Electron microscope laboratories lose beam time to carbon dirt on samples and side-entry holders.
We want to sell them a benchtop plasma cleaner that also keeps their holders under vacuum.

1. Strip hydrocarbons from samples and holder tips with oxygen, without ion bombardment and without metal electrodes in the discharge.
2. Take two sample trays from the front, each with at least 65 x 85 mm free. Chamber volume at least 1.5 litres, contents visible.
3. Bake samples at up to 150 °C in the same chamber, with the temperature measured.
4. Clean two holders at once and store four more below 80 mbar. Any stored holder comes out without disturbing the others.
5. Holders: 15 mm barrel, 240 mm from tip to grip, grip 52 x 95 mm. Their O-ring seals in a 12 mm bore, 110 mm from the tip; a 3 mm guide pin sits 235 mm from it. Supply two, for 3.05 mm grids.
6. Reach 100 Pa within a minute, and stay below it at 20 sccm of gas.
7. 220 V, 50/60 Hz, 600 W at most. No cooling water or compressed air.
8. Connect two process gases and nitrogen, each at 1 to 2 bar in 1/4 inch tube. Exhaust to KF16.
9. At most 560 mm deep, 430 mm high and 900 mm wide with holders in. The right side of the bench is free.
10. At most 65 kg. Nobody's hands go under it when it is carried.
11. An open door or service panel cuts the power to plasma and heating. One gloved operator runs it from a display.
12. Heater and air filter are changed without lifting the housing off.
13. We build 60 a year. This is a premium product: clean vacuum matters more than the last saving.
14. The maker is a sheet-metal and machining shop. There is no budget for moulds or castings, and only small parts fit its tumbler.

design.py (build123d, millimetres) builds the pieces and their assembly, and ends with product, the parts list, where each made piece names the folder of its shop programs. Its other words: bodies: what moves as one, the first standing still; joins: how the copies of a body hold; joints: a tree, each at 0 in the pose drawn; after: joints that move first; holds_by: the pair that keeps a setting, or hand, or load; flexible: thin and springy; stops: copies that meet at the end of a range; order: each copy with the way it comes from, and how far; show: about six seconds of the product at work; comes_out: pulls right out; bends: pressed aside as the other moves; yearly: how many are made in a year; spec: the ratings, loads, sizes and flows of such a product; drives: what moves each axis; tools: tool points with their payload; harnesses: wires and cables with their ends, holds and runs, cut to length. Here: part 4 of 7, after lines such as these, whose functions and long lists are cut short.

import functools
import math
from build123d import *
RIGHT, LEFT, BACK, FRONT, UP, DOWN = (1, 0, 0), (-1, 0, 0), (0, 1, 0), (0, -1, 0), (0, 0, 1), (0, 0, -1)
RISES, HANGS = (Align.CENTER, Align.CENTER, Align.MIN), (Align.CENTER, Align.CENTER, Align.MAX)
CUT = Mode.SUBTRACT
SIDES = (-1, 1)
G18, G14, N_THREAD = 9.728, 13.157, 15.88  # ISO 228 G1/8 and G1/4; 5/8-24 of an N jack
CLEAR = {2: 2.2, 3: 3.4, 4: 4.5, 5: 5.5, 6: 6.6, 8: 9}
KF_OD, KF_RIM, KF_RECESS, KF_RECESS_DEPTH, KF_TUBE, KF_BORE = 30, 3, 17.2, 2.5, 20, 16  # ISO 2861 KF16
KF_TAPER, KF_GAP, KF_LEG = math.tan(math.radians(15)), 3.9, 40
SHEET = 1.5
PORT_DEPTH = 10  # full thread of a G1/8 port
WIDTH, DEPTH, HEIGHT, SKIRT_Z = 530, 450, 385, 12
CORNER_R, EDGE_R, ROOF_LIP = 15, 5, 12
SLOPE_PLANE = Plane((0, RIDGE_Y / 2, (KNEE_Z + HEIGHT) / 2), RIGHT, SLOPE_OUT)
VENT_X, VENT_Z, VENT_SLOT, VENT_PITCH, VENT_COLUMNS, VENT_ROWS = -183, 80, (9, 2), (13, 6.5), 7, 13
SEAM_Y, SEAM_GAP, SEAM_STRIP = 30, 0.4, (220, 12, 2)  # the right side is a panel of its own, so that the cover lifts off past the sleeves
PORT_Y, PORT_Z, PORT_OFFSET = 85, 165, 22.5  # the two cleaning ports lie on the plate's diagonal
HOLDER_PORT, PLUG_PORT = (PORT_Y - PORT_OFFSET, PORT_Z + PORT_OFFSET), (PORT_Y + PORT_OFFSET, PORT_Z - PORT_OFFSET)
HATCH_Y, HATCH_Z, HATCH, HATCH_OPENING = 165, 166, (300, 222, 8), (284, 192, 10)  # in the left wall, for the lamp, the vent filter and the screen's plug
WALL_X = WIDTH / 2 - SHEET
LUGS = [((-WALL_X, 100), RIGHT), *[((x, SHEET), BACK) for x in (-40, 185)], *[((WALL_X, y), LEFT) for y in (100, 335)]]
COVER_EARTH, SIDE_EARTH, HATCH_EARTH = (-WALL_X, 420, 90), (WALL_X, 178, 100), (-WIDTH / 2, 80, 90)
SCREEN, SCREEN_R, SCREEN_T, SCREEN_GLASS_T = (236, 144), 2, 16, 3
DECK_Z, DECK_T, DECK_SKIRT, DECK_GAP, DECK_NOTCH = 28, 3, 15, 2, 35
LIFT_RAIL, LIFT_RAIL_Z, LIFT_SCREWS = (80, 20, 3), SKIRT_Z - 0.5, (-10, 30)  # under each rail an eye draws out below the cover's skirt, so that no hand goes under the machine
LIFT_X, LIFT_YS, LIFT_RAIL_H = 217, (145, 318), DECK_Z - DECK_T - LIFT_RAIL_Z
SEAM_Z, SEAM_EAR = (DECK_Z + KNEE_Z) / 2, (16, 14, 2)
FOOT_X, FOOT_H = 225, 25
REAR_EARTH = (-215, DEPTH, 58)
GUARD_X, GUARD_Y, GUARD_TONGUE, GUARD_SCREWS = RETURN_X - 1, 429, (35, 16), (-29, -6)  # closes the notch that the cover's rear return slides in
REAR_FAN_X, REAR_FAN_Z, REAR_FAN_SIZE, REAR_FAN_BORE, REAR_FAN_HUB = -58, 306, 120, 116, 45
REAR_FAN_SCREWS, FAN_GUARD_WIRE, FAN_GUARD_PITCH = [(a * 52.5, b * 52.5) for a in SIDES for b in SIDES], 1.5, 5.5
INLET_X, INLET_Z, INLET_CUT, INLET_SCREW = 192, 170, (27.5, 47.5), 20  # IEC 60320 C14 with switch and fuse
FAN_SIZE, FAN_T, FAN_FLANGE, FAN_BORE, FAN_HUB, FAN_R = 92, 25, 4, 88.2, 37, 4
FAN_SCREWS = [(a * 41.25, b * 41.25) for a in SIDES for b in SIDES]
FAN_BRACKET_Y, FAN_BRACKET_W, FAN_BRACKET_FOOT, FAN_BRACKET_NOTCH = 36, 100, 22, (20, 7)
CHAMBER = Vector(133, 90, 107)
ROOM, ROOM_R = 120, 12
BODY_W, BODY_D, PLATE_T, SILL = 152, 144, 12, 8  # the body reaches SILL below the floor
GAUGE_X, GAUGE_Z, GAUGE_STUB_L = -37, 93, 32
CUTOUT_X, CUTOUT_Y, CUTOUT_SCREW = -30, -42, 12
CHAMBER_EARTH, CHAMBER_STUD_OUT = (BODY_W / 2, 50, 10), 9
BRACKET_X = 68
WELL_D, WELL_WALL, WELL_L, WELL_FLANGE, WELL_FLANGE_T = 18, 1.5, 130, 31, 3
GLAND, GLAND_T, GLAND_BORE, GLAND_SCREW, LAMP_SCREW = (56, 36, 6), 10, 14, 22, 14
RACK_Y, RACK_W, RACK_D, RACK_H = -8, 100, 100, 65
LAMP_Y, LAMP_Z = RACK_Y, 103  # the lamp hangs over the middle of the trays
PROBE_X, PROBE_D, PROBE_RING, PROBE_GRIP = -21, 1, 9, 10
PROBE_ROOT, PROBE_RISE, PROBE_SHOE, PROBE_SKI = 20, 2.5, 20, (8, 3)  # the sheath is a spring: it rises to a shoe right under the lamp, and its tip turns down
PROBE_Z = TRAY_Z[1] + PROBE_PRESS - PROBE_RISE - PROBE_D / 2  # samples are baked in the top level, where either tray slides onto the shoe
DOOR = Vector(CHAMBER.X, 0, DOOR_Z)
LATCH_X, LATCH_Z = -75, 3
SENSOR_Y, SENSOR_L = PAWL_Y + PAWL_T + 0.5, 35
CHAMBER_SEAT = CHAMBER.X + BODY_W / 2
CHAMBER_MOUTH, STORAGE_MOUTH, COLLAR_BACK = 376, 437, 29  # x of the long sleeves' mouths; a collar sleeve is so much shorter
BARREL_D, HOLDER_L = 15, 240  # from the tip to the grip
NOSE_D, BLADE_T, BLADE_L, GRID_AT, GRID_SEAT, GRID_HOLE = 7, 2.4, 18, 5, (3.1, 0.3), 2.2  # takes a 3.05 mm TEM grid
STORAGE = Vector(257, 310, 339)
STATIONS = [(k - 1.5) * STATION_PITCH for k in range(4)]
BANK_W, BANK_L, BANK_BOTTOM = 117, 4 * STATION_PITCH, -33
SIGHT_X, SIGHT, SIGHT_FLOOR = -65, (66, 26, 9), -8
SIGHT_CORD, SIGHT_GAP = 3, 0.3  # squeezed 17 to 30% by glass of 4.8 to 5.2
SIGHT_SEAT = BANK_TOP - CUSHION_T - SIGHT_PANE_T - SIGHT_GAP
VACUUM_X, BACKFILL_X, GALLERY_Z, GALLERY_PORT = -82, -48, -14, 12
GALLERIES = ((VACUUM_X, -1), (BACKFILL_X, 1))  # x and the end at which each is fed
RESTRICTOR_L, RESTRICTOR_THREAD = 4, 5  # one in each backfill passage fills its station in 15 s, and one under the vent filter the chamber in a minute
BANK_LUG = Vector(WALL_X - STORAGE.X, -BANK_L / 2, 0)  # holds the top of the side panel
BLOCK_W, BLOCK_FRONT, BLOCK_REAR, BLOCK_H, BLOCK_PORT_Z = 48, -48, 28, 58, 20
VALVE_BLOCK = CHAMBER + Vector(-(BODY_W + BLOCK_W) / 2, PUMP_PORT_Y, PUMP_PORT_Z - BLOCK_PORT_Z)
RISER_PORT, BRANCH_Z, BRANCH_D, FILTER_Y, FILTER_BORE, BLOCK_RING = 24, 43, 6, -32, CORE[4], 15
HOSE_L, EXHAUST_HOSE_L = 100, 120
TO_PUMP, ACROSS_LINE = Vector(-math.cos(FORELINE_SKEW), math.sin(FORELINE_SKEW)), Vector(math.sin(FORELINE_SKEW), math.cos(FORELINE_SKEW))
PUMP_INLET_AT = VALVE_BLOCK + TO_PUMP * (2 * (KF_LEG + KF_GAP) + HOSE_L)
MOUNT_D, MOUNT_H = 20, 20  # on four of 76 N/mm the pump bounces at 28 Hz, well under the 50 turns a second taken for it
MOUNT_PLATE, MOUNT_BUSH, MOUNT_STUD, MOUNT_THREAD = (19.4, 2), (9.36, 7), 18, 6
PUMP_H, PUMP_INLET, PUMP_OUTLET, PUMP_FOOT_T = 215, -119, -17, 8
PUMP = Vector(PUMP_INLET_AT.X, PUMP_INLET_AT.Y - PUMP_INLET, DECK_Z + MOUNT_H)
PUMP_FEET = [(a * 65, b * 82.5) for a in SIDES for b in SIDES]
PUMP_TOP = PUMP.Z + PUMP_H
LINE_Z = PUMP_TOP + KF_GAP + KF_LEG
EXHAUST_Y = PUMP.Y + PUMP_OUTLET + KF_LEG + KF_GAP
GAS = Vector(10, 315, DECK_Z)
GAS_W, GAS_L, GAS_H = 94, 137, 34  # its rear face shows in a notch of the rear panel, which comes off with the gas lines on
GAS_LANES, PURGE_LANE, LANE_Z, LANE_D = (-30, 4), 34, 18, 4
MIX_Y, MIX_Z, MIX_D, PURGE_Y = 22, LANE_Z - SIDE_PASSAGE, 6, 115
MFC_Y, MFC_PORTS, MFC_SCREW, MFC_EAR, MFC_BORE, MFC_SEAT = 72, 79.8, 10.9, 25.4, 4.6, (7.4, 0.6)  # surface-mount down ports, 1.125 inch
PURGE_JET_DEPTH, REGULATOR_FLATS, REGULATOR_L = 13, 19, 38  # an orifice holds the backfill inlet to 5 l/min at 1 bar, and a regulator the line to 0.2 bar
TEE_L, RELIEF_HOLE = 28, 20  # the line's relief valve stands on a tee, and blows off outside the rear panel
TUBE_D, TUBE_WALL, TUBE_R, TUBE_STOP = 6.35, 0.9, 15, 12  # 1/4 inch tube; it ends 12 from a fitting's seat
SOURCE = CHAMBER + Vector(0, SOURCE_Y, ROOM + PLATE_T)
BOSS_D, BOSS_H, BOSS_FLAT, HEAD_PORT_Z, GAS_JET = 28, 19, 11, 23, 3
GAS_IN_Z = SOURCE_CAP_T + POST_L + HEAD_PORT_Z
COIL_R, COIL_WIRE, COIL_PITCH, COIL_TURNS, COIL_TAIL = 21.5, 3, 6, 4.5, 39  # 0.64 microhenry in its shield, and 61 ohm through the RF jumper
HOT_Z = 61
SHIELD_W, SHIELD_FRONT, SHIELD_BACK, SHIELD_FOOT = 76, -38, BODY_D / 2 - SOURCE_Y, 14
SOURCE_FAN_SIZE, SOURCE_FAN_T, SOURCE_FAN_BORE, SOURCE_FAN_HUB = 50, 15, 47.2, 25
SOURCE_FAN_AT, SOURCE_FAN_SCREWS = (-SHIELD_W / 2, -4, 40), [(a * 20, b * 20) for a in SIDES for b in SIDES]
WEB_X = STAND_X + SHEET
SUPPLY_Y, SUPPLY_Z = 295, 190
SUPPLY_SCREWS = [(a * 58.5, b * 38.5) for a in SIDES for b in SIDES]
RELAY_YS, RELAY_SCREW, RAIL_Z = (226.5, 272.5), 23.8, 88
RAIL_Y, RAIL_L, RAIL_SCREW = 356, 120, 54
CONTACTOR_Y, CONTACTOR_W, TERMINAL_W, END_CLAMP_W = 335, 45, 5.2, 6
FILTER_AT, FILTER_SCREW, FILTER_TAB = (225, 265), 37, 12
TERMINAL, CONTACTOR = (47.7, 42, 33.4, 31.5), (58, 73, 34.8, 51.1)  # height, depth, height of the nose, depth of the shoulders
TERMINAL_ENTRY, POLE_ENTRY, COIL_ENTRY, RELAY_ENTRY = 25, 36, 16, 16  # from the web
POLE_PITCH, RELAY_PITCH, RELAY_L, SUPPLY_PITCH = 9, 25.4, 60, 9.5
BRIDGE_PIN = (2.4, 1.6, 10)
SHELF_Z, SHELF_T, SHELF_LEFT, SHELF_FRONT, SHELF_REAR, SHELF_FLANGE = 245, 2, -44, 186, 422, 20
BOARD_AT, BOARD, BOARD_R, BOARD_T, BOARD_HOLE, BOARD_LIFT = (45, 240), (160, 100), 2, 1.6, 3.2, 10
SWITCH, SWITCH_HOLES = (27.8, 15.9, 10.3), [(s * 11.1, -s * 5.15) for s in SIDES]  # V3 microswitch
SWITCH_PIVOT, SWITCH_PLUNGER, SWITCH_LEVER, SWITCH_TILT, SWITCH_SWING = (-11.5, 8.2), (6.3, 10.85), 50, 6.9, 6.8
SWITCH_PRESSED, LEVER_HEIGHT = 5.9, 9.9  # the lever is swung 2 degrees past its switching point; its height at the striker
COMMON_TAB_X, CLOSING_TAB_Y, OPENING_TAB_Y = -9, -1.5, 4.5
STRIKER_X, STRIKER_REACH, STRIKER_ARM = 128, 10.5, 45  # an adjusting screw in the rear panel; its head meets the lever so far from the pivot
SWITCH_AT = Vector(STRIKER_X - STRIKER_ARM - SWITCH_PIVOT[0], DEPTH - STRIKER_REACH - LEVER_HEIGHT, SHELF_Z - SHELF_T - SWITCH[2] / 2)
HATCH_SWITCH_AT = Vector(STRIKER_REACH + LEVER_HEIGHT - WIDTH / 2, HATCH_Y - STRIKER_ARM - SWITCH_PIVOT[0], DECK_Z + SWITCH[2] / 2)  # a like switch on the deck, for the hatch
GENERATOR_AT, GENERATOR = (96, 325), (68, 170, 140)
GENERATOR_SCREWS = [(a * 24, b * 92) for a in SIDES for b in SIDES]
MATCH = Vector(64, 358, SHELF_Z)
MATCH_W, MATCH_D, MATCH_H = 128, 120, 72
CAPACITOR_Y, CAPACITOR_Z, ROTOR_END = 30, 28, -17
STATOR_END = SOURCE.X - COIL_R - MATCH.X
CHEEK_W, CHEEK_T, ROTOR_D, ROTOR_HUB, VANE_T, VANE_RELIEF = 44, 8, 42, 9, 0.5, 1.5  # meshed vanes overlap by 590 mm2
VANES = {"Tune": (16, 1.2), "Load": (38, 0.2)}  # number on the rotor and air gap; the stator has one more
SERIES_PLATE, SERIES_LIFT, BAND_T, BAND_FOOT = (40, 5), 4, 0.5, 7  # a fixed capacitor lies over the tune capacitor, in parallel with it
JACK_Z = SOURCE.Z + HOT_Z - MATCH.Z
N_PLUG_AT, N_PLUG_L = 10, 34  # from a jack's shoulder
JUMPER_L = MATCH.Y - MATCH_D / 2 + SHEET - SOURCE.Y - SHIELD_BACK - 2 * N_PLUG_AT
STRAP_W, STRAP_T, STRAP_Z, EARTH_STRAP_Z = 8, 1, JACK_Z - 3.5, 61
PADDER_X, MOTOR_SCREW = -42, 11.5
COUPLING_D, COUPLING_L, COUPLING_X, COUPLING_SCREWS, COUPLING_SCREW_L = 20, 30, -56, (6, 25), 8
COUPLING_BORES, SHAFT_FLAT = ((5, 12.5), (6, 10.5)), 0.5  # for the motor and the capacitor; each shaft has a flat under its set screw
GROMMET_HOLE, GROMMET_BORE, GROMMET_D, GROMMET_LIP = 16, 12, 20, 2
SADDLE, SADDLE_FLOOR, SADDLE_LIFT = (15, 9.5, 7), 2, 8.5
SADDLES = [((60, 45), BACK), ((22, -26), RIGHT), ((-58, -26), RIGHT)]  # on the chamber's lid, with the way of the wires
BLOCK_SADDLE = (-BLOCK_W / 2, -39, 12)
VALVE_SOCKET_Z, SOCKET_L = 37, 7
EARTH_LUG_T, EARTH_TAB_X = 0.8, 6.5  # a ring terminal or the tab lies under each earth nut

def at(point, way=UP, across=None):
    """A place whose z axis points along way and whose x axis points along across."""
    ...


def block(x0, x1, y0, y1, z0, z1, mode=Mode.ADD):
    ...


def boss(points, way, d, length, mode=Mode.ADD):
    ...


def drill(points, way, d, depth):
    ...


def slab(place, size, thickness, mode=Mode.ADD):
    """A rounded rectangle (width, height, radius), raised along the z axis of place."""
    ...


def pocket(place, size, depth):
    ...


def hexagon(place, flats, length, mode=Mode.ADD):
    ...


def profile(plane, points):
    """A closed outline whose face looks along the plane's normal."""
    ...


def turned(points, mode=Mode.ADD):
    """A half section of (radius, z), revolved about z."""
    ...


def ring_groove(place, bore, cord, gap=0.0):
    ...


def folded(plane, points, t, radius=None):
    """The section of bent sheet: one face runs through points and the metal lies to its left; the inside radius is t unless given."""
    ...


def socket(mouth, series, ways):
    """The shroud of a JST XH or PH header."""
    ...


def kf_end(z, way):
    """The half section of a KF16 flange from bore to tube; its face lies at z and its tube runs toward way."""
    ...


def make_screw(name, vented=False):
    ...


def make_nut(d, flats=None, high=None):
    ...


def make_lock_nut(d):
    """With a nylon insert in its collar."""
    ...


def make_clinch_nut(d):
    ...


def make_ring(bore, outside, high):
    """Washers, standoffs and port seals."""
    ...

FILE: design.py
def make_pin(d, length):
    with BuildPart() as pin:
        Cylinder(d / 2, length, align=RISES)
        chamfer(pin.edges().filter_by(GeomType.CIRCLE), 0.1 * d)
    return pin.part


def make_clinch_stud(d):
    with BuildPart() as stud:
        turned([(0, 0), (d / 2, 0), (d / 2, 15.5), (d / 2 - 0.5, 16), (0, 16)])
    return stud.part


def make_weld_stud(d, length):
    r = d / 2
    with BuildPart() as stud:
        turned([(0, 0), (r + 0.75, 0), (r + 0.75, 1), (r, 1), (r, length - 0.4), (r - 0.4, length), (0, length)])
    return stud.part


def make_o_ring(bore, cord):
    with BuildPart() as ring:
        Torus((bore + cord) / 2, cord / 2)
    return ring.part


def make_cord_ring(line, cord):
    """An O-ring as it lies in a rectangular groove."""
    with BuildSketch() as outline:
        RectangleRounded(*line)
    path = outline.sketch.wire()
    with BuildPart() as ring:
        with BuildSketch(Plane(path @ 0, z_dir=path % 0)):
            Circle(cord / 2)
        sweep(path=path)
    return ring.part


def make_grommet(sheet):
    """The sheet lies below z = 0."""
    bore, groove, rim = GROMMET_BORE / 2, GROMMET_HOLE / 2, GROMMET_D / 2
    with BuildPart() as grommet:
        turned([(bore, GROMMET_LIP), (rim, GROMMET_LIP), (rim, 0), (groove, 0), (groove, -sheet), (rim, -sheet), (rim, -sheet - GROMMET_LIP), (bore, -sheet - GROMMET_LIP)])
        for radius, blend in ((rim, 0.8), (bore, 0.4)):
            fillet([edge for edge in grommet.edges().filter_by(GeomType.CIRCLE) if math.isclose(edge.radius, radius)], blend)
    return grommet.part


def make_tie_saddle():
    """The wires lie along x, and the tie runs under the two bars."""
    length, width, high = SADDLE
    with BuildPart() as saddle:
        slab(Pos(), (length, width, 2), high)
        block(-2.6, 2.6, -width, width, high - 3, high - 1.5, CUT)
        drill([(-length / 2, 0, high + 5)], RIGHT, 12, length)
        drill([(0, 0, SADDLE_FLOOR)], UP, 6.2, high)
        drill([(0, 0, 0)], UP, CLEAR[3], high)
    return saddle.part


def make_earth_tab():
    blade = -EARTH_TAB_X - EARTH_LUG_T / 2
    with BuildPart() as tab:
        extrude(folded(Plane.XZ, [(blade, 11), (blade, 0), (0, 0)], EARTH_LUG_T), amount=3.15, both=True)
        Cylinder(4, EARTH_LUG_T, align=RISES)
        Hole(2.15)
    return tab.part


def make_foot():
    with BuildPart() as foot:
        Cone(16, 19, FOOT_H, align=HANGS)
        fillet(foot.edges().group_by(Axis.Z)[0], 2.3)
        Hole(3.2)
        drill([(0, 0, -7)], DOWN, 13, FOOT_H)
    return foot.part


def make_mount_stud():
    """The mount stands with this stud upward."""
    with BuildPart() as plate:
        boss([(0, 0, 0)], UP, *MOUNT_PLATE)
        boss([(0, 0, 0)], DOWN, 6, MOUNT_STUD)
        chamfer(plate.edges().group_by(Axis.Z)[0], 0.72)
    return plate.part


def make_mount_rubber():
    with BuildPart() as rubber:
        boss([(0, 0, MOUNT_PLATE[1])], UP, MOUNT_D, MOUNT_H - 2 * MOUNT_PLATE[1])
        drill([(0, 0, MOUNT_H)], DOWN, *MOUNT_BUSH)
    return rubber.part


def make_mount_base():
    with BuildPart() as plate:
        boss([(0, 0, MOUNT_H)], DOWN, *MOUNT_PLATE)
        boss([(0, 0, MOUNT_H)], DOWN, *MOUNT_BUSH)
        drill([(0, 0, MOUNT_H)], DOWN, 6, MOUNT_THREAD)
    return plate.part


# ---- Bought vacuum and gas units

def make_pump():
    """Scroll head, motor and base; its axis runs along y, the fan at the front."""
    axis = 97.5
    with BuildPart() as port:
        turned([*kf_end(0, -1), (KF_TUBE / 2, -30), (KF_BORE / 2, -30)])
    with BuildPart() as pump:
        boss([(0, -165, axis)], BACK, 163, 181.5)
        chamfer(pump.edges().group_by(Axis.Y)[0], 12)
        with BuildSketch(Plane(at((0, -165, axis), BACK))):
            for r in (55, 41, 26):
                Circle(r)
                Circle(r - 6.5, mode=CUT)
        extrude(amount=4, mode=CUT)  # fan grille
        slab(at((0, 16.5, 96.5), BACK), (111, 133, 14), 148.5)
        for z in range(55, 146, 15):
            for s in SIDES:
                block(s * 50, s * 56, 30, 150, z - 3, z + 3, CUT)  # cooling fins
        slab(Pos(), (185, 195, 8), PUMP_FOOT_T)
        block(-40, 40, -97.5, 97.5, 0, 32)
        block(-18, 18, PUMP_INLET - 15, PUMP_OUTLET + 15, PUMP_H - 60, PUMP_H - 30)
        with Locations((0, PUMP_INLET, PUMP_H), (0, PUMP_OUTLET, PUMP_H)):
            add(port.part)
        slab(Pos(0, 110, 163), (50, 50, 5), 18)  # terminal box
        pocket(at((25, 110, 172), LEFT), (14.2, 10, 0.5), 10)  # Mini-Fit socket
        drill([(*p, 0) for p in PUMP_FEET], UP, CLEAR[8], PUMP_FOOT_T)
    return pump.part


def make_centering_ring():
    with BuildPart() as ring:
        Cylinder(8.5, 8)
        Cylinder(9, KF_GAP)
        Hole(KF_BORE / 2)
    return ring.part


def make_centering_seal():
    with BuildPart() as seal:
        with BuildSketch(Plane.XZ):
            with Locations((11.8, 0)):
                RectangleRounded(5.6, KF_GAP, 0.4 * KF_GAP)  # a cord of 5, as squeezed
        revolve(axis=Axis.Z)
    return seal.part


def clamp_half(s):
    """One jaw of a hinged KF clamp: hinge at -x, lug at +x, on the side s of y."""
    def flank(r):
        return KF_GAP / 2 + KF_RIM + KF_TAPER * (KF_OD / 2 - r)

    Cylinder(22.5, 16)
    block(-32.5, 0, -4.5, 4.5, -8, 8)
    block(0, 36.5, -9, 9, -8, 8)
    turned([(0, -8), (11, -8), (11, -flank(11)), (17, -flank(17)), (17, flank(17)), (11, flank(11)), (11, 8), (0, 8)], CUT)
    block(-40, 40, 0, -s * 30, -8, 8, CUT)


def make_kf_clamp_jaw():
    with BuildPart() as jaw:
        clamp_half(1)
        boss([(30.5, 9, 0)], BACK, 10, 4)  # the swing bolt's eye
    return jaw.part


def make_kf_clamp_wing():
    with BuildPart() as jaw:
        clamp_half(-1)
        boss([(30.5, -9, 0)], FRONT, 5, 16)
        boss([(30.5, -9, 0)], FRONT, 11, 8)
        slab(at((29, -18, 0), RIGHT), (10, 26, 3), 3)  # wing nut
    return jaw.part

def make_kf_elbow():
    straight = 15
    with BuildPart() as end:
        turned([*kf_end(0, 1), (KF_TUBE / 2, straight), (KF_BORE / 2, straight)])
    with BuildPart() as elbow:
        with BuildSketch(Plane.XY.offset(straight)):
            Circle(KF_TUBE / 2)
            Circle(KF_BORE / 2, mode=CUT)
        revolve(axis=Axis((KF_LEG - straight, 0, straight), BACK), revolution_arc=90)
        with Locations(Pos(), at((KF_LEG, 0, KF_LEG), LEFT)):
            add(end.part)
    return elbow.part


def make_bellows_hose(length):
    cuff, wall = 17, 0.4
    flanks = 2 * ((length - 2 * cuff) // 6)
    folds = [(11 if k % 2 else KF_BORE / 2 + wall, cuff + k * (length - 2 * cuff) / flanks) for k in range(flanks + 1)]
    with BuildPart() as hose:
        turned([*kf_end(0, 1), (KF_TUBE / 2, cuff), *folds, (KF_TUBE / 2, length - cuff), *kf_end(length, -1)[::-1], *[(r - wall, z) for r, z in folds[::-1]]])
    return hose.part


def make_pirani_gauge():
    with BuildPart() as gauge:
        turned([*kf_end(0, 1), (KF_TUBE / 2, 28), (0, 28), (0, 26), (KF_BORE / 2, 26)])
        slab(Pos(0, 0, 28), (33, 33, 4), 51)
        block(-13.5, 13.5, -6.25, 6.25, 79, 85)
        block(-10.5, 10.5, -4, 4, 73, 85, CUT)  # socket
    return gauge.part


def valve_socket(coil):
    return Pos(0, coil / 2 + 4.5, VALVE_SOCKET_Z)


def make_valve_coil(valve, flats, coil, coil_l, plunger):
    """Threaded nose, hexagon, coil and cap nut; the shoulder seats on z = 0 and carries the O-ring."""
    thread, length, stroke = valve[0], valve[1], valve[6]
    with BuildPart() as body:
        Cylinder(thread / 2, length, align=HANGS)
        hexagon(Pos(), flats, 7)
        boss([(0, 0, 7)], UP, coil, coil_l)
        hexagon(Pos(0, 0, 7 + coil_l), 12, 4)
        block(-4, 4, 0, coil / 2 + 1, VALVE_SOCKET_Z - SOCKET_L, VALVE_SOCKET_Z)
        socket(valve_socket(coil), "XH", 2)
        ring_groove(Pos(), thread + 1, 1.5)
        drill([(0, 0, -length)], UP, plunger + 0.1, length + coil_l / 2 + stroke)
    return body.part


def make_valve_plunger(valve, coil_l, plunger):
    """Shut: its FKM tip lies on the seat."""
    reach = valve[2] - valve[4]
    with BuildPart() as rod:
        boss([(0, 0, -reach)], UP, plunger, reach + coil_l / 2)
    return rod.part


def make_tube_fitting():
    with BuildPart() as fitting:
        Cylinder(G18 / 2, 8, align=HANGS)
        hexagon(Pos(), 14, 6)
        Cylinder(5.5, TUBE_STOP, align=RISES)
        hexagon(Pos(0, 0, TUBE_STOP), 14, 13)
        Hole(2.3)
        drill([(0, 0, TUBE_STOP)], UP, TUBE_D, 13)
    return fitting.part


def make_tube_elbow():
    """Its mouth points to +x."""
    with BuildPart() as fitting:
        Cylinder(G18 / 2, 8, align=HANGS)
        hexagon(Pos(), 14, 4)
        block(-6, 6, -6, 6, 4, TUBE_STOP + 6)
        boss([(0, 0, TUBE_STOP)], RIGHT, 11, TUBE_STOP)
        hexagon(at((TUBE_STOP, 0, TUBE_STOP), RIGHT), 14, 12)
        drill([(0, 0, -8)], UP, 5, TUBE_STOP + 11)
        drill([(0, 0, TUBE_STOP)], RIGHT, 4.6, TUBE_STOP)
        drill([(TUBE_STOP, 0, TUBE_STOP)], RIGHT, TUBE_D, 12)
    return fitting.part


def make_tube_tee():
    """An elbow whose run goes on to a G1/8 socket."""
    with BuildPart() as fitting:
        add(make_tube_elbow())
        hexagon(Pos(0, 0, TEE_L - 8), 14, 8)
        boss([(0, 0, TUBE_STOP + 6)], UP, 12, TEE_L - TUBE_STOP - 6)
        drill([(0, 0, TEE_L)], DOWN, G18, 8.5)
        drill([(0, 0, TEE_L)], DOWN, 5, TEE_L)
    return fitting.part


def make_regulator():
    """Its seat is drawn as a bore."""
    with BuildPart() as body:
        Cylinder(G18 / 2, 8, align=HANGS)
        hexagon(Pos(), REGULATOR_FLATS, REGULATOR_L)
        Hole(1)
        drill([(0, 0, REGULATOR_L)], DOWN, G18, PORT_DEPTH)
    return body.part


def make_screw_plug():
    with BuildPart() as plug:
        turned([(0, -8), (G18 / 2, -8), (G18 / 2, 0), (7, 0), (7, 3), (0, 3)])
        hexagon(at((0, 0, 3), DOWN), 5, 5, CUT)
    return plug.part


def make_relief_valve():
    """It blows off through the cross holes before gas can push a rod out of its sleeve."""
    with BuildPart() as valve:
        turned([(0, -8), (G18 / 2, -8), (G18 / 2, 0), (6.5, 0), (6.5, 21), (5.5, 22), (0, 22)])
        hexagon(Pos(), 14, 7)
        hexagon(at((0, 0, 22), DOWN), 5, 3, CUT)  # sets the spring
        drill([(0, 0, -8)], UP, 5, 12)
        drill([(-7, 0, 11)], RIGHT, 3, 14)
    return valve.part


def make_vent_filter():
    """It stands in room air, ahead of the vent valve, and is screwed in finger tight."""
    with BuildPart() as sinter:
        turned([(0, -8), (G18 / 2, -8), (G18 / 2, 0), (5.5, 0), (5.5, 4), (4, 20), (0, 20)])
        hexagon(Pos(), 13, 4)
        drill([(0, 0, -8)], UP, 4, 25)
    return sinter.part


def make_restrictor(d, bore):
    """A set screw with a passage through it."""
    with BuildPart() as screw:
        add(make_screw(f"ISO4026 M{d}x{RESTRICTOR_L}"))
        Hole(bore / 2)
    return screw.part


def make_flow_controller():
    """Gas runs along +x."""
    ports = [(s * MFC_PORTS / 2, 0, 0) for s in SIDES]
    with BuildPart() as unit:
        Box(93, 28.5, MFC_EAR, align=RISES)
        drill(ports, UP, *MFC_SEAT)
        drill(ports, UP, MFC_BORE, 14)
        drill([(-MFC_PORTS / 2, 0, 12)], RIGHT, 2.5, MFC_PORTS)
        drill([(x, s * MFC_SCREW, 0) for x, _, _ in ports for s in SIDES], UP, 4.4, MFC_EAR)
    return unit.part


def make_flow_controller_case():
    with BuildPart() as case:
        block(-34.4, 34.4, -14, 14, MFC_EAR, 120)
        block(-15.5, 15.5, -6.25, 6.25, 120, 126)  # D-sub 9
    return case.part


def make_pressure_transmitter():
    """The controller reads it to 0.034 mbar, and zeroes it against the Pirani gauge while station and chamber are pumped together."""
    with BuildPart() as sensor:
        turned([(0, -12), (G14 / 2, -12), (G14 / 2, 0), (13, 0), (13, 40), (6, 40), (6, 52), (0, 52)])
        hexagon(Pos(), 27, 9)
        drill([(0, 0, -12)], UP, 3.5, 12)
    return sensor.part



SCREEN_SOCKET, VACUUM_SWITCH_SOCKET = at((-10, -30, -SCREEN_T - SOCKET_L), DOWN), at((17, 0, 24), RIGHT)
FAN_SOCKETS = {size: at((size / 2 + SOCKET_L - 1, 0, FAN_T / 2), RIGHT) for size in (FAN_SIZE, REAR_FAN_SIZE)}
MOTOR_SOCKET, DETECTOR_SOCKET = at((0, 0, -47), DOWN), at((-18, 0, 15), LEFT, UP)
INLET_TABS, LAMP_TAB = {"L": (-4, 17.5), "N": (4, 17.5), "PE": (0, -11.5)}, 4


def make_screen_glass():
    with BuildPart() as glass:
        slab(at((0, 0, 0), DOWN), (*SCREEN, SCREEN_R), SCREEN_GLASS_T)
    return glass.part


def make_screen_case():
    with BuildPart() as case:
        slab(at((0, 0, -SCREEN_GLASS_T), DOWN), (*SCREEN, SCREEN_R), SCREEN_T - SCREEN_GLASS_T)
        socket(SCREEN_SOCKET, "PH", 4)
    return case.part


def make_lamp_tube():
    with BuildPart() as tube:
        Cylinder(5, WELL_L, align=HANGS)
        fillet(tube.edges().group_by(Axis.Z)[0], 4)
    return tube.part


def make_lamp_base():
    with BuildPart() as base:
        slab(Pos(), (18, GLAND[1], 5), 3)
        Cylinder(7, 16, align=RISES)
        for s in SIDES:
            block(s * LAMP_TAB - 0.4, s * LAMP_TAB + 0.4, -2.4, 2.4, 16, 24)  # tabs 4.8
        drill([(0, s * LAMP_SCREW, 0) for s in SIDES], UP, CLEAR[3], 3)
    return base.part


def make_thermocouple():
    """The gland; its nut locks the sheath with the shoe upward."""
    with BuildPart() as probe:
        turned([(0, -8), (4, -8), (4, 0), (2.2, 4), (2.2, 45), (0, 45)])
        hexagon(Pos(), 14, 5)
        hexagon(Pos(0, 0, 5), 10, 8)
        ring_groove(Pos(), PROBE_RING, 1.5)
        drill([(0, 0, PROBE_GRIP)], DOWN, PROBE_D, PROBE_GRIP + 8)
    return probe.part


def make_thermocouple_sheath():
    """-y is upward."""
    heel, (reach, drop) = LAMP_Y - BODY_D / 2 + PROBE_SHOE / 2, PROBE_SKI
    toe = heel - PROBE_SHOE
    with BuildPart() as sheath:
        with BuildLine(Plane.YZ):
            FilletPolyline((0, PROBE_GRIP), (0, -PROBE_ROOT), (-PROBE_RISE, heel), (-PROBE_RISE, toe), (drop - PROBE_RISE, toe - reach), radius=10)
        with BuildSketch(Plane.XY.offset(PROBE_GRIP)):
            Circle(PROBE_D / 2)
        sweep()
    return sheath.part


def make_thermal_cutout():
    with BuildPart() as switch:
        turned([(0, 0), (8.5, 0), (8.5, 4.5), (7.5, 4.5), (7.5, 11), (0, 11)])
        slab(Pos(), (32, 9, 4), 1)
        for s in SIDES:
            block(-3.15, 3.15, s * 5 - 0.4, s * 5 + 0.4, 11, 20)
        drill([(s * CUTOUT_SCREW, 0, 0) for s in SIDES], UP, CLEAR[3], 1)
    return switch.part


def make_vacuum_switch():
    with BuildPart() as switch:
        turned([(0, -8), (G18 / 2, -8), (G18 / 2, 0), (11.5, 0), (11.5, 31), (10.5, 32), (0, 32)])
        hexagon(Pos(), 24, 12)
        socket(VACUUM_SWITCH_SOCKET, "XH", 2)
        drill([(0, 0, -8)], UP, 3, 8)
    return switch.part


def make_latch_sensor():
    with BuildPart() as sensor:
        turned([(0, 0), (4, 0), (4, 30), (2.5, 30), (2.5, SENSOR_L), (0, SENSOR_L)])
    return sensor.part


def make_switch_body():
    """One side face lies on z = 0, and the lever toward +y."""
    (length, high, thick), (x, y), mid = SWITCH, SWITCH_PIVOT, SWITCH[2] / 2
    with BuildPart() as body:
        slab(Pos(), (length, high, 1), thick)
        for z in (0, thick - 2.4):
            block(x - 1.5, x + 1.5, high / 2 - 0.8, high / 2 + 1.2, z, z + 2.4)  # ears for the lever's pin
        drill([(x, y, 1)], UP, 1.6, thick - 2)
        drill([(*p, 0) for p in SWITCH_HOLES], UP, 3.1, thick)
        drill([(SWITCH_PLUNGER[0], high / 2, mid)], FRONT, 4, 6)
        block(-7, 7, -4, 4, thick - 0.25, thick, CUT)
        block(COMMON_TAB_X - 0.25, COMMON_TAB_X + 0.25, -high / 2 - 8, -high / 2, mid - 2.4, mid + 2.4)  # tabs 4.8
        for tab in (CLOSING_TAB_Y, OPENING_TAB_Y):
            block(length / 2, length / 2 + 8, tab - 0.25, tab + 0.25, mid - 2.4, mid + 2.4)
        drill([(COMMON_TAB_X - 1, -high / 2 - 5, mid)], RIGHT, 1.6, 2)
        drill([(length / 2 + 5, -high / 2, mid)], BACK, 1.6, high)
    return body.part


def make_switch_lever():
    """Free, with its pin and the plunger, in the body's frame."""
    mid = SWITCH[2] / 2
    with BuildPart() as lever:
        with Locations(Pos(*SWITCH_PIVOT, mid) * Rot(Z=SWITCH_TILT)):
            Cylinder(0.7, SWITCH[2] - 2.2)
            with Locations((SWITCH_LEVER / 2, 0.65)):
                Box(SWITCH_LEVER, 0.5, 4.4)
        boss([(*SWITCH_PLUNGER, mid)], FRONT, 3, 4)
    return lever.part


def fan_housing(size, depth, flange_t, bore, hub, screws):
    """Air leaves through the struts at z = 0."""
    for z in (0, depth - flange_t):
        slab(Pos(0, 0, z), (size, size, FAN_R), flange_t)
    Cylinder(size / 2 - 0.2, depth, align=RISES)
    Hole(bore / 2)
    Cylinder(hub / 2, 3, align=RISES)
    Cylinder(4, 0.6 * depth, align=RISES)  # bearing tube
    Box(bore + 1, 4.2, 3, align=RISES)
    Box(4.2, bore + 1, 3, align=RISES)
    drill([(*p, 0) for p in screws], UP, 4.3, depth)


def make_fan_frame(size=FAN_SIZE, bore=FAN_BORE, hub=FAN_HUB, screws=FAN_SCREWS):
    with BuildPart() as frame:
        fan_housing(size, FAN_T, FAN_FLANGE, bore, hub, screws)
        socket(FAN_SOCKETS[size], "XH", 2)
    return frame.part


def make_fan_guard(bore, screws):
    """Its round wires are drawn square."""
    reach = math.hypot(*screws[0])
    with BuildPart() as guard:
        with BuildSketch():
            for k in range(int(bore / 2 / FAN_GUARD_PITCH), 0, -1):
                Circle(k * FAN_GUARD_PITCH)
                Circle(k * FAN_GUARD_PITCH - FAN_GUARD_WIRE, mode=CUT)
            for turn in (45, 135):
                Rectangle(2 * reach, 2 * FAN_GUARD_WIRE, rotation=turn)
            with Locations(*screws):
                Circle(CLEAR[4] / 2 + FAN_GUARD_WIRE)
                Circle(CLEAR[4] / 2, mode=CUT)
        extrude(amount=FAN_GUARD_WIRE)
    return guard.part


def make_source_fan_frame():
    with BuildPart() as frame:
        fan_housing(SOURCE_FAN_SIZE, SOURCE_FAN_T, SOURCE_FAN_T / 2, SOURCE_FAN_BORE, SOURCE_FAN_HUB, SOURCE_FAN_SCREWS)
    return frame.part


def make_fan_rotor(depth=FAN_T, bore=FAN_BORE, hub=FAN_HUB):
    low, high, tip, bearing = 3.1, depth - 0.5, bore / 2 - 1.2, 0.6 * depth
    with BuildPart() as blade:
        with Locations(Location((hub / 3, 0, (low + high) / 2), (45, 0, 0))):
            Box(tip, depth - 1, 1.2, align=(Align.MIN, Align.CENTER, Align.CENTER))
        Cylinder(tip, depth, align=RISES, mode=Mode.INTERSECT)
    with BuildPart() as rotor:
        turned([(4.03, low), (hub / 2, low), (hub / 2, high - 1), (hub / 2 - 1, high), (0, high), (0, bearing), (4.03, bearing)])
        with PolarLocations(0, 7):
            add(blade.part)
    return rotor.part


def make_mains_inlet():
    with BuildPart() as inlet:
        slab(Pos(), (31, 51.5, 2), 3)
        slab(Pos(), (50, 12, 5), 3)
        slab(at((0, 0, 0), DOWN), (INLET_CUT[0] - 0.4, INLET_CUT[1] - 0.4, 2.3), 24)
        extrude(profile(Plane((0, -13.5, 3)), [(-12.3, -8.3), (12.3, -8.3), (12.3, 3.3), (7.3, 8.3), (-7.3, 8.3), (-12.3, 3.3)]), amount=-16.5, mode=CUT)
        for x, y in ((-7, -15.5), (7, -15.5), (0, -11.5)):
            block(x - 1, x + 1, y - 2, y + 2, -14, 1.5)  # pins
        for x, y in INLET_TABS.values():
            block(x - 0.4, x + 0.4, y - 2.4, y + 2.4, -32, -24)  # tabs 4.8: switched live and neutral, earth
        block(-12, 12, -3.7, 4.3, 3, 3.6)  # fuse drawer
        extrude(profile(Plane.XZ.offset(-14), [(-9, 3), (9, 3), (9, 6.5), (0, 4), (-9, 3.8)]), amount=6.3, both=True)  # rocker
        drill([(s * INLET_SCREW, 0, 0) for s in SIDES], UP, CLEAR[3], 3)
    return inlet.part


def make_line_filter():
    with BuildPart() as can:
        slab(Pos(), (40, 56, 4), 29)
        slab(Pos(), (14, 2 * FILTER_SCREW + 10, 4), 1)
        for x, s in [(a * FILTER_TAB, b) for a in SIDES for b in SIDES]:
            block(x - 0.4, x + 0.4, 0, s * 38, 17, 23.3)  # tabs 6.3
        drill([(0, s * FILTER_SCREW, 0) for s in SIDES], UP, CLEAR[4], 1)
    return can.part


def make_power_supply():
    with BuildPart() as supply:
        Box(159, 97, 30, align=RISES)
        block(62.5, 80, -47, 47, 6, 30, CUT)
        block(64, 78, -34, 34, 6, 19)  # seven screw terminals
        drill([(71, SUPPLY_PITCH * k, 19) for k in range(-3, 4)], DOWN, 7, 3)
        for x in range(-66, 51, 9):
            block(x - 1.5, x + 1.5, -38, 38, 29, 30, CUT)
        drill([(*p, 0) for p in SUPPLY_SCREWS], UP, 3, 4)
    return supply.part


def make_solid_state_relay():
    with BuildPart() as relay:
        slab(Pos(), (45, RELAY_L, 2), 23)
        for s in SIDES:
            block(-5, 5, s * 18, s * RELAY_L / 2, 3, 23, CUT)
            drill([(a * RELAY_PITCH / 2, s * RELAY_L / 2, RELAY_ENTRY) for a in SIDES], (0, -s, 0), 3.6, 9)  # wire entries
        drill([(a * RELAY_PITCH / 2, b * 22, 23) for a in SIDES for b in SIDES], DOWN, 10, 5)  # screw terminals
        drill([(0, s * RELAY_SCREW, 0) for s in SIDES], UP, CLEAR[4], 3)
    return relay.part


def make_rail():
    """EN 60715 top hat, 35 x 7.5, along x."""
    half = [(12.5, 1), (12.5, 7.5), (17.5, 7.5), (17.5, 6.5), (13.5, 6.5), (13.5, 0)]
    with BuildPart() as rail:
        extrude(profile(Plane.YZ, half + [(-y, z) for y, z in half[::-1]]), amount=RAIL_L / 2, both=True)
        drill([(s * RAIL_SCREW, 0, 0) for s in SIDES], UP, CLEAR[4], 1)
    return rail.part


def rail_case(width, height, depth, nose, shoulder, entries):
    """z = 0 is the rail's back; each (x, z) is a wire entry above and below, with its screw."""
    block(-width / 2, width / 2, -height / 2, height / 2, 2, 7.5 + shoulder)
    block(-width / 2, width / 2, -nose / 2, nose / 2, 2, 7.5 + depth)
    block(-width, width, -16, 16, 0, 7.5, CUT)
    block(-width, width, -17.6, 17.6, 6.3, 7.5, CUT)
    for s in SIDES:
        drill([(x, s * height / 2, z) for x, z in entries], (0, -s, 0), 3.6, 9)
        drill([(x, s * (height + nose) / 4, 7.5 + shoulder) for x, _ in entries], DOWN, 3.6, 6)


def make_contactor():
    with BuildPart() as contactor:
        rail_case(CONTACTOR_W, *CONTACTOR, [(k * POLE_PITCH, POLE_ENTRY) for k in (-1, 0, 1)] + [(s * POLE_PITCH / 2, COIL_ENTRY) for s in SIDES])
    return contactor.part


def make_rail_terminal():
    with BuildPart() as terminal:
        rail_case(TERMINAL_W, *TERMINAL, [(0, TERMINAL_ENTRY)])
        with Locations((0, 0, 7.5 + TERMINAL[1])):
            Box(*BRIDGE_PIN, align=HANGS, mode=CUT)
    return terminal.part


def make_terminal_bridge(ways):
    with BuildPart() as bridge:
        Box(ways * TERMINAL_W - 1, 4, 4, align=RISES)
        with GridLocations(TERMINAL_W, 0, ways, 1):
            Box(*BRIDGE_PIN, align=HANGS)
    return bridge.part


def make_rail_end_clamp():
    with BuildPart() as clamp:
        block(-END_CLAMP_W / 2, END_CLAMP_W / 2, -22, 22, 3, 35)
        block(-END_CLAMP_W, END_CLAMP_W, -15, 15, 0, 7.5, CUT)
        block(-END_CLAMP_W, END_CLAMP_W, -17.5, 17.5, 6.5, 7.5, CUT)
        drill([(0, 0, 35)], DOWN, 5.5, 12)  # its screw lies in here
    return clamp.part


def make_rf_generator():
    w, d, h = GENERATOR
    with BuildPart() as unit:
        slab(at((0, -d / 2, h / 2), BACK), (w, h, 3), d)
        slab(Pos(), (w - 8, d + 24, 3), 2)
        for z in range(20, h - 10, 10):
            for s in SIDES:
                block(s * (w / 2 - 5), s * w / 2, 15 - d / 2, d / 2 - 15, z - 2.5, z + 2.5, CUT)  # fins
        drill([(0, d / 2, h / 2)], FRONT, 56, 2)  # fan
        boss([(0, -d / 2, 105)], FRONT, 9.6, 14)  # BNC, 50 ohm
        block(-15.5, 15.5, -d / 2 - 6, 0, 64, 76.5)  # D-sub 9
        block(-9, 9, -d / 2 - 4, 0, 30, 42)  # mains terminal
        drill([(*p, 0) for p in GENERATOR_SCREWS], UP, CLEAR[4], 2)
    return unit.part


def make_n_jack():
    """Its shoulder bears on z = 0 from below; the solder cup points to -z."""
    with BuildPart() as jack:
        turned([(0, -3), (1.65, -3), (1.65, -9), (2.5, -9), (2.5, -2), (10, -2), (10, 0), (N_THREAD / 2, 0), (N_THREAD / 2, 18), (0, 18)])
    return jack.part


def make_n_plug():
    """Coupling nut, body and crimp ferrule."""
    with BuildPart() as plug:
        turned([(0, 0), (9, 0), (9.4, 0.4), (9.4, 17), (8, 18), (7, 18), (7, 24), (6, 24), (6, N_PLUG_L), (0, N_PLUG_L)])
        hexagon(Pos(0, 0, 7), 19, 9)
        drill([(0, 0, 0)], UP, N_THREAD, 8)
    return plug.part


def make_rf_jumper():
    with BuildPart() as jumper:
        boss([(0, 0, N_PLUG_L)], UP, 9.9, JUMPER_L - 2 * N_PLUG_L)
    return jumper.part


def make_rf_detector():
    """Its can lies outside the wall at z = 0, with a BNC jack; neck and pin point to -z."""
    with BuildPart() as unit:
        slab(Pos(), (26, 26, 3), 30)
        turned([(0, -14), (2.5, -14), (2.5, -6), (N_THREAD / 2, -6), (N_THREAD / 2, 0), (4.8, 30), (4.8, 44), (0, 44)])
        socket(DETECTOR_SOCKET, "PH", 4)
    return unit.part


def capacitor_vanes(job):
    """Where the vanes begin along the shaft, stator and rotor in turn."""
    count, gap = VANES[job]
    return [(STATOR_END - ROTOR_END - VANE_T) / 2 + k * (VANE_T + gap) for k in range(-count, count + 1)]


def make_capacitor_stator(job):
    """Two ceramic cheeks with a terminal on top; the origin lies on the shaft, in the rotor's cheek."""
    span, low, high, half = STATOR_END - ROTOR_END, SHEET - CAPACITOR_Z, STRAP_Z - CAPACITOR_Z, CHEEK_W / 2
    with BuildPart() as stator:
        with Locations(*[(x, 0, -VANE_RELIEF) for x in capacitor_vanes(job)[::2]]):
            Box(VANE_T, CHEEK_W, half - VANE_RELIEF, align=(Align.MIN, Align.CENTER, Align.MAX))
        drill([(0, 0, 0)], RIGHT, ROTOR_HUB + 2 * VANE_RELIEF, span)
        for x in (0, span):
            slab(at((x - CHEEK_T / 2, 0, (low + high) / 2), RIGHT), (CHEEK_W, high - low, 4), CHEEK_T)
            drill([(x, 0, low)], UP, 3, 8)
            drill([(x, 0, high)], DOWN, 3, 8)
        boss([(0, s * 18, -18) for s in SIDES], RIGHT, 4, span)
        drill([(-CHEEK_T / 2, 0, 0)], RIGHT, 6.05, span + CHEEK_T)
    return stator.part


def make_capacitor_rotor(job):
    """Half meshed."""
    span, start = STATOR_END - ROTOR_END, COUPLING_X + COUPLING_L - 10 - ROTOR_END
    with BuildPart() as rotor:
        boss([(x, 0, 0) for x in capacitor_vanes(job)[1::2]], RIGHT, ROTOR_D, VANE_T)
        block(0, span, -ROTOR_D, 0, -ROTOR_D, ROTOR_D, CUT)
        boss([(start, 0, 0)], RIGHT, 6, span + 3 - start)
        boss([(CHEEK_T / 2 + 0.05, 0, 0)], RIGHT, ROTOR_HUB, span - CHEEK_T - 0.1)
        block(start, start + 10, -3, 3, 3 - SHAFT_FLAT, 3, CUT)
    return rotor.part


def make_series_capacitor():
    """A ceramic plate with two bands, which end on the tune capacitor's terminals; the origin lies on that of the rotor."""
    span, under, top = STATOR_END - ROTOR_END, SERIES_LIFT - BAND_T, SERIES_LIFT + SERIES_PLATE[1]
    bands = ([(-STRAP_W / 2, 0), (BAND_FOOT, 0), (BAND_FOOT, under), (span / 2, under)], [(span / 2, top), (span - BAND_FOOT, top), (span - BAND_FOOT, 0), (span + STRAP_W / 2, 0)])
    with BuildPart() as unit:
        boss([(span / 2, 0, SERIES_LIFT)], UP, *SERIES_PLATE)
        chamfer(unit.edges().filter_by(GeomType.CIRCLE), 1)
        for band in bands:
            extrude(folded(Plane.XZ, band, BAND_T), amount=STRAP_W / 2, both=True)
        drill([(x, 0, 0) for x in (0, span)], UP, CLEAR[3], BAND_T)
    return unit.part


def make_fixed_capacitor():
    high = STRAP_Z - SHEET
    with BuildPart() as unit:
        turned([(0, 0), (4, 0), (4, 15), (10, 15), (10, high - 15), (4, high - 15), (4, high), (0, high)])
        drill([(0, 0, 0)], UP, 3, 8)
        drill([(0, 0, high)], DOWN, 3, 8)
    return unit.part


def make_motor_case():
    with BuildPart() as case:
        Box(28, 28, 32, align=HANGS)
        chamfer(case.edges().filter_by(Axis.Z), 2)
        boss([(0, 0, -32)], DOWN, 24, 10)  # encoder
        socket(MOTOR_SOCKET, "PH", 8)
        Cylinder(11, 2, align=RISES)
        drill([(0, 0, 2)], DOWN, 5.05, 22)
        drill([(a * MOTOR_SCREW, b * MOTOR_SCREW, 0) for a in SIDES for b in SIDES], DOWN, 2.5, 4.5)
    return case.part


def make_motor_shaft():
    with BuildPart() as shaft:
        Cylinder(2.5, 40)
        block(-2.5, 2.5, 2.5 - SHAFT_FLAT, 2.5, 5, 20, CUT)
    return shaft.part


# ---- Places

ON_CHAMBER, ON_DOOR, ON_BANK, ON_BLOCK, ON_GAS, ON_SOURCE, ON_MATCH = (Pos(p) for p in (CHAMBER, DOOR, STORAGE, VALVE_BLOCK, GAS, SOURCE, MATCH))
ON_SLOPE, ON_RACK = Location(SLOPE_PLANE), Pos(CHAMBER + (0, RACK_Y, 0))
ON_LAMP, ON_PROBE = at(CHAMBER + (-BODY_W / 2, LAMP_Y, LAMP_Z), LEFT), at(CHAMBER + (PROBE_X, BODY_D / 2, PROBE_Z), BACK)
ON_LATCH = at(DOOR + (LATCH_X, 0, LATCH_Z), BACK)
ON_KEEPER, ON_HINGE = Pos(DOOR + (-BODY_W / 2, 0, LATCH_Z)), Pos(DOOR + (BODY_W / 2, 0, 0))
ON_PORT_PLATE, ON_INLET = at((WIDTH / 2, PORT_Y, PORT_Z), RIGHT), at((INLET_X, DEPTH + SHEET, INLET_Z), BACK, LEFT)
ON_BOARD, ON_SUPPLY = Pos(*BOARD_AT, SHELF_Z + BOARD_LIFT), at((WEB_X, SUPPLY_Y, SUPPLY_Z), RIGHT)
BRACKETS = [at((CHAMBER.X + s * BRACKET_X, CHAMBER.Y, DECK_Z), UP, (s, 0, 0)) for s in SIDES]
LIFT_SEATS = [at((s * LIFT_X, y, LIFT_RAIL_Z), UP, (s, 0, 0)) for s in SIDES for y in LIFT_YS]
LUG_SEATS = [*[at((*p, DECK_Z), UP, way) for p, way in LUGS], at(STORAGE + BANK_LUG, FRONT, LEFT)]
ON_HATCH = at((-WIDTH / 2, HATCH_Y, HATCH_Z), LEFT)
GUARDS = [at((-GUARD_X, GUARD_Y, DECK_Z + SHEET), DOWN, LEFT), at((GUARD_X, GUARD_Y, DECK_Z - DECK_T - SHEET), UP, RIGHT)]  # the cover's lies on the deck, to come out from the rear
SEAMS = [at((WALL_X, SEAM_Y, SEAM_Z), LEFT, UP), at((WALL_X, STORAGE.Y, HEIGHT - ROOF_LIP), LEFT)]
STATION_PORTS = [(STORAGE.Y + y, STORAGE.Z) for y in STATIONS]
PORT_SEATS = [at((CHAMBER_SEAT, *p), RIGHT) for p in (HOLDER_PORT, PLUG_PORT)] + [at((STORAGE.X, *p), RIGHT) for p in STATION_PORTS]
GAUGE_SEAT, RISER_SEAT = at(CHAMBER + (GAUGE_X, BODY_D / 2, GAUGE_Z), BACK, LEFT), Pos(VALVE_BLOCK + (0, 0, BLOCK_H))
FLANGE_SEATS = [*PORT_SEATS, GAUGE_SEAT, RISER_SEAT]
HOLDER_TIPS = [(CHAMBER_MOUTH - HOLDER_L, *HOLDER_PORT), (STORAGE_MOUTH - HOLDER_L, *STATION_PORTS[3])]
PLUG_TIPS = [(CHAMBER_MOUTH - COLLAR_BACK - HOLDER_L, *PLUG_PORT), *[(STORAGE_MOUTH - COLLAR_BACK - HOLDER_L, *p) for p in STATION_PORTS[:3]]]
HOLDERS, PLUGS = [at(p, RIGHT) for p in HOLDER_TIPS], [at(p, RIGHT) for p in PLUG_TIPS]
GRIDS = [Pos(Vector(p) + (GRID_AT, 0, BLADE_T / 2)) for p in HOLDER_TIPS]
SIGHTS = [Pos(STORAGE + (SIGHT_X, y, SIGHT_SEAT + SIGHT_GAP)) for y in STATIONS]
VALVES = {  # name: seat of the shoulder, way out
    "vent valve": (VALVE_BLOCK + (0, BLOCK_FRONT, BLOCK_PORT_Z), FRONT),
    **{f"gas valve {k}": (GAS + (x, 0, LANE_Z), FRONT) for k, x in enumerate(GAS_LANES, 1)},
    **{f"station {k} {job} valve": (STORAGE + (x, y, BANK_BOTTOM), DOWN) for job, x in (("pumping", VACUUM_X), ("backfill", BACKFILL_X)) for k, y in enumerate(STATIONS, 1)}}
HOSE_END, OUTLET_Y = Vector(PUMP.X, PUMP_INLET_AT.Y, LINE_Z) - TO_PUMP * (KF_LEG + KF_GAP), PUMP.Y + PUMP_OUTLET
ON_HOSE = at(HOSE_END, -TO_PUMP, ACROSS_LINE)
KF_JOINTS = [  # the clamp's lugs point along x
    GAUGE_SEAT * Pos(0, 0, GAUGE_STUB_L + KF_GAP / 2),
    at((PUMP.X, PUMP_INLET_AT.Y, PUMP_TOP + KF_GAP / 2), UP, RIGHT),
    ON_HOSE * Pos(0, 0, -KF_GAP / 2),
    ON_HOSE * at((0, 0, HOSE_L + KF_GAP / 2), DOWN),
    at((VALVE_BLOCK.X, VALVE_BLOCK.Y, PUMP_TOP + KF_GAP / 2), UP, LEFT),
    at((PUMP.X, OUTLET_Y, PUMP_TOP + KF_GAP / 2), UP, LEFT),
    at((PUMP.X, EXHAUST_Y - KF_GAP / 2, LINE_Z), BACK, LEFT),
    at((PUMP.X, EXHAUST_Y + EXHAUST_HOSE_L + KF_GAP / 2, LINE_Z), BACK, LEFT)]
TUBE_FITTINGS = [at(SOURCE + (0, BOSS_FLAT, GAS_IN_Z), BACK), at(GAS + (PURGE_LANE, 0, MIX_Z), FRONT), *[at(GAS + (x, GAS_L, LANE_Z), BACK) for x in (*GAS_LANES, PURGE_LANE)]]
*TUBE_ELBOWS, ON_TEE = [at(VALVE_BLOCK + (0, BLOCK_REAR, BRANCH_Z), BACK, UP), *[at(STORAGE + (x, s * BANK_L / 2, GALLERY_Z), (0, s, 0), UP) for x, s in GALLERIES]]
GALLERY_PLUGS = [ON_GAS * at((GAS_W / 2, MIX_Y, MIX_Z), RIGHT), *[ON_BANK * at((x, -s * BANK_L / 2, GALLERY_Z), (0, -s, 0)) for x, s in GALLERIES]]
FAN_HUBS = [(VENT_X, FAN_BRACKET_Y, VENT_Z), (REAR_FAN_X, DEPTH, REAR_FAN_Z)]
FANS, ON_SOURCE_FAN = [at(p, FRONT) for p in FAN_HUBS], at(SOURCE + SOURCE_FAN_AT, LEFT)
JACKS = [at(SOURCE + (-COIL_R, SHIELD_BACK, HOT_Z), BACK), at(MATCH + (STATOR_END, SHEET - MATCH_D / 2, JACK_Z), FRONT)]
SHAFTS = [MATCH + (0, s * CAPACITOR_Y, CAPACITOR_Z) for s in SIDES]

MAIN_VALVE_SEAT, MOTORS, ON_DETECTOR = at(VALVE_BLOCK, DOWN, FRONT), [at(p - (MATCH_W / 2, 0, 0), RIGHT) for p in SHAFTS], at(MATCH + (-MATCH_W / 2, 0, JACK_Z), LEFT)
SADDLE_SEATS = [at(CHAMBER + (*p, ROOM + PLATE_T), UP, way) for p, way in SADDLES] + [at(VALVE_BLOCK + BLOCK_SADDLE, LEFT, UP)]
SWITCH_SEATS = [at(p - (0, 0, SWITCH[2] / 2), UP, way) for p, way in ((SWITCH_AT, RIGHT), (HATCH_SWITCH_AT, BACK))]
LEVER_SWING = Pos(*SWITCH_PIVOT) * Rot(Z=-SWITCH_PRESSED) * Pos(*SWITCH_PIVOT).inverse()
STRIKER_SEATS = [at((STRIKER_X, DEPTH, SWITCH_AT.Z), FRONT), at((-WIDTH / 2, HATCH_Y, HATCH_SWITCH_AT.Z), RIGHT)]
PANEL_EARTHS, ON_CHAMBER_EARTH = [at(COVER_EARTH, RIGHT), at(REAR_EARTH, FRONT), at(SIDE_EARTH, LEFT), at(HATCH_EARTH, RIGHT)], at(CHAMBER + CHAMBER_EARTH, RIGHT)

SCREWS = {  # the set screws and those of the pump's mounts go in with thread locker
    "Foot screw": "ISO4762 M6x16", "Deck screw": "ISO7380 M4x8", "Cover screw": "ISO7380 M4x8", "Rear screw": "ISO7380 M4x8", "Skirt screw": "ISO7380 M3x6",
    "Pump mount screw": "ISO7380 M6x8", "Chamber earth stud": "ISO4026 M4x16", "Door stop screw": "ISO10642 M3x10", "Lifting rail screw": "ISO10642 M3x16",
    "Port plate screw": "ISO7380 M3x6", "Inlet screw": "ISO7380 M3x8", "Fan screw": "ISO7380 M4x16", "Bulkhead screw": "ISO7380 M4x8",
    "Floor screw": "ISO4762 M5x16", "Lid screw": "ISO4762 M5x16", "Bracket screw": "ISO7380 M4x8", "Hinge screw": "ISO4762 M5x16",
    "Hinge arm screw": "ISO4762 M4x20", "Keeper screw": "ISO4762 M4x35", "Seal plate screw": "ISO10642 M3x12", "Hatch screw": "ISO7380 M3x6",
    "Rack screw": "ISO10642 M3x10", "Baffle screw": "ISO7380 M3x6", "Reflector screw": "ISO7380 M3x6",
    "Gland screw": "ISO4762 M4x16", "Cutout screw": "ISO7380 M3x6",
    "Flange screw": "ISO4762 M4x12", "Valve block screw": "ISO4762 M4x55", "Gas block screw": "ISO4762 M4x40", "Flow controller screw": "ISO4762 M4x35",
    "Window plate screw": "ISO10642 M3x10", "Bank screw": "ISO7380 M4x8", "Grid screw": "ISO4762 M2x3", "Source fan screw": "ISO7380 M4x20",
    "Source screw": "ISO4762 M4x12", "Post screw": "ISO10642 M3x20", "Shield screw": "ISO7380 M3x6", "Lap screw": "ISO7380 M3x6", "Back plate screw": "ISO7380 M3x6",
    "Shelf screw": "ISO7380 M4x8", "Supply screw": "ISO7380 M3x4", "Relay screw": "ISO7380 M4x8", "Rail screw": "ISO7380 M4x8", "Board screw": "ISO7380 M3x6",
    "Match screw": "ISO7380 M4x8", "Match lid screw": "ISO7380 M3x6", "Motor screw": "ISO4762 M2.5x5", "Capacitor screw": "ISO7380 M3x6",
    "Strap screw": "ISO7380 M3x6", "Coupling set screw": f"ISO4026 M3x{COUPLING_SCREW_L}", "Saddle screw": "ISO7380 M3x6", "Guard screw": "ISO7380 M3x4", "Interlock striker": "ISO7380 M4x10"}
VENTED = {"Rack screw": 10, "Baffle screw": 6, "Reflector screw": 6}  # lengths; drilled through, so that no air is trapped in the vacuum

if __name__ == "__main__":
    def screw(name):
        return make_screw(SCREWS[name], name in VENTED)

    clinch3, clinch4, clinch6, nut3, nut4, lock_nut4 = *map(make_clinch_nut, (3, 4, 6)), *map(make_nut, (3, 4)), make_lock_nut(4)
    weld_stud, clinch_stud, standoff, jack_nut = make_weld_stud(4, 10), make_clinch_stud(4), make_ring(3, 4.2, BOARD_LIFT + SHELF_T), make_nut(N_THREAD, 19, 3)
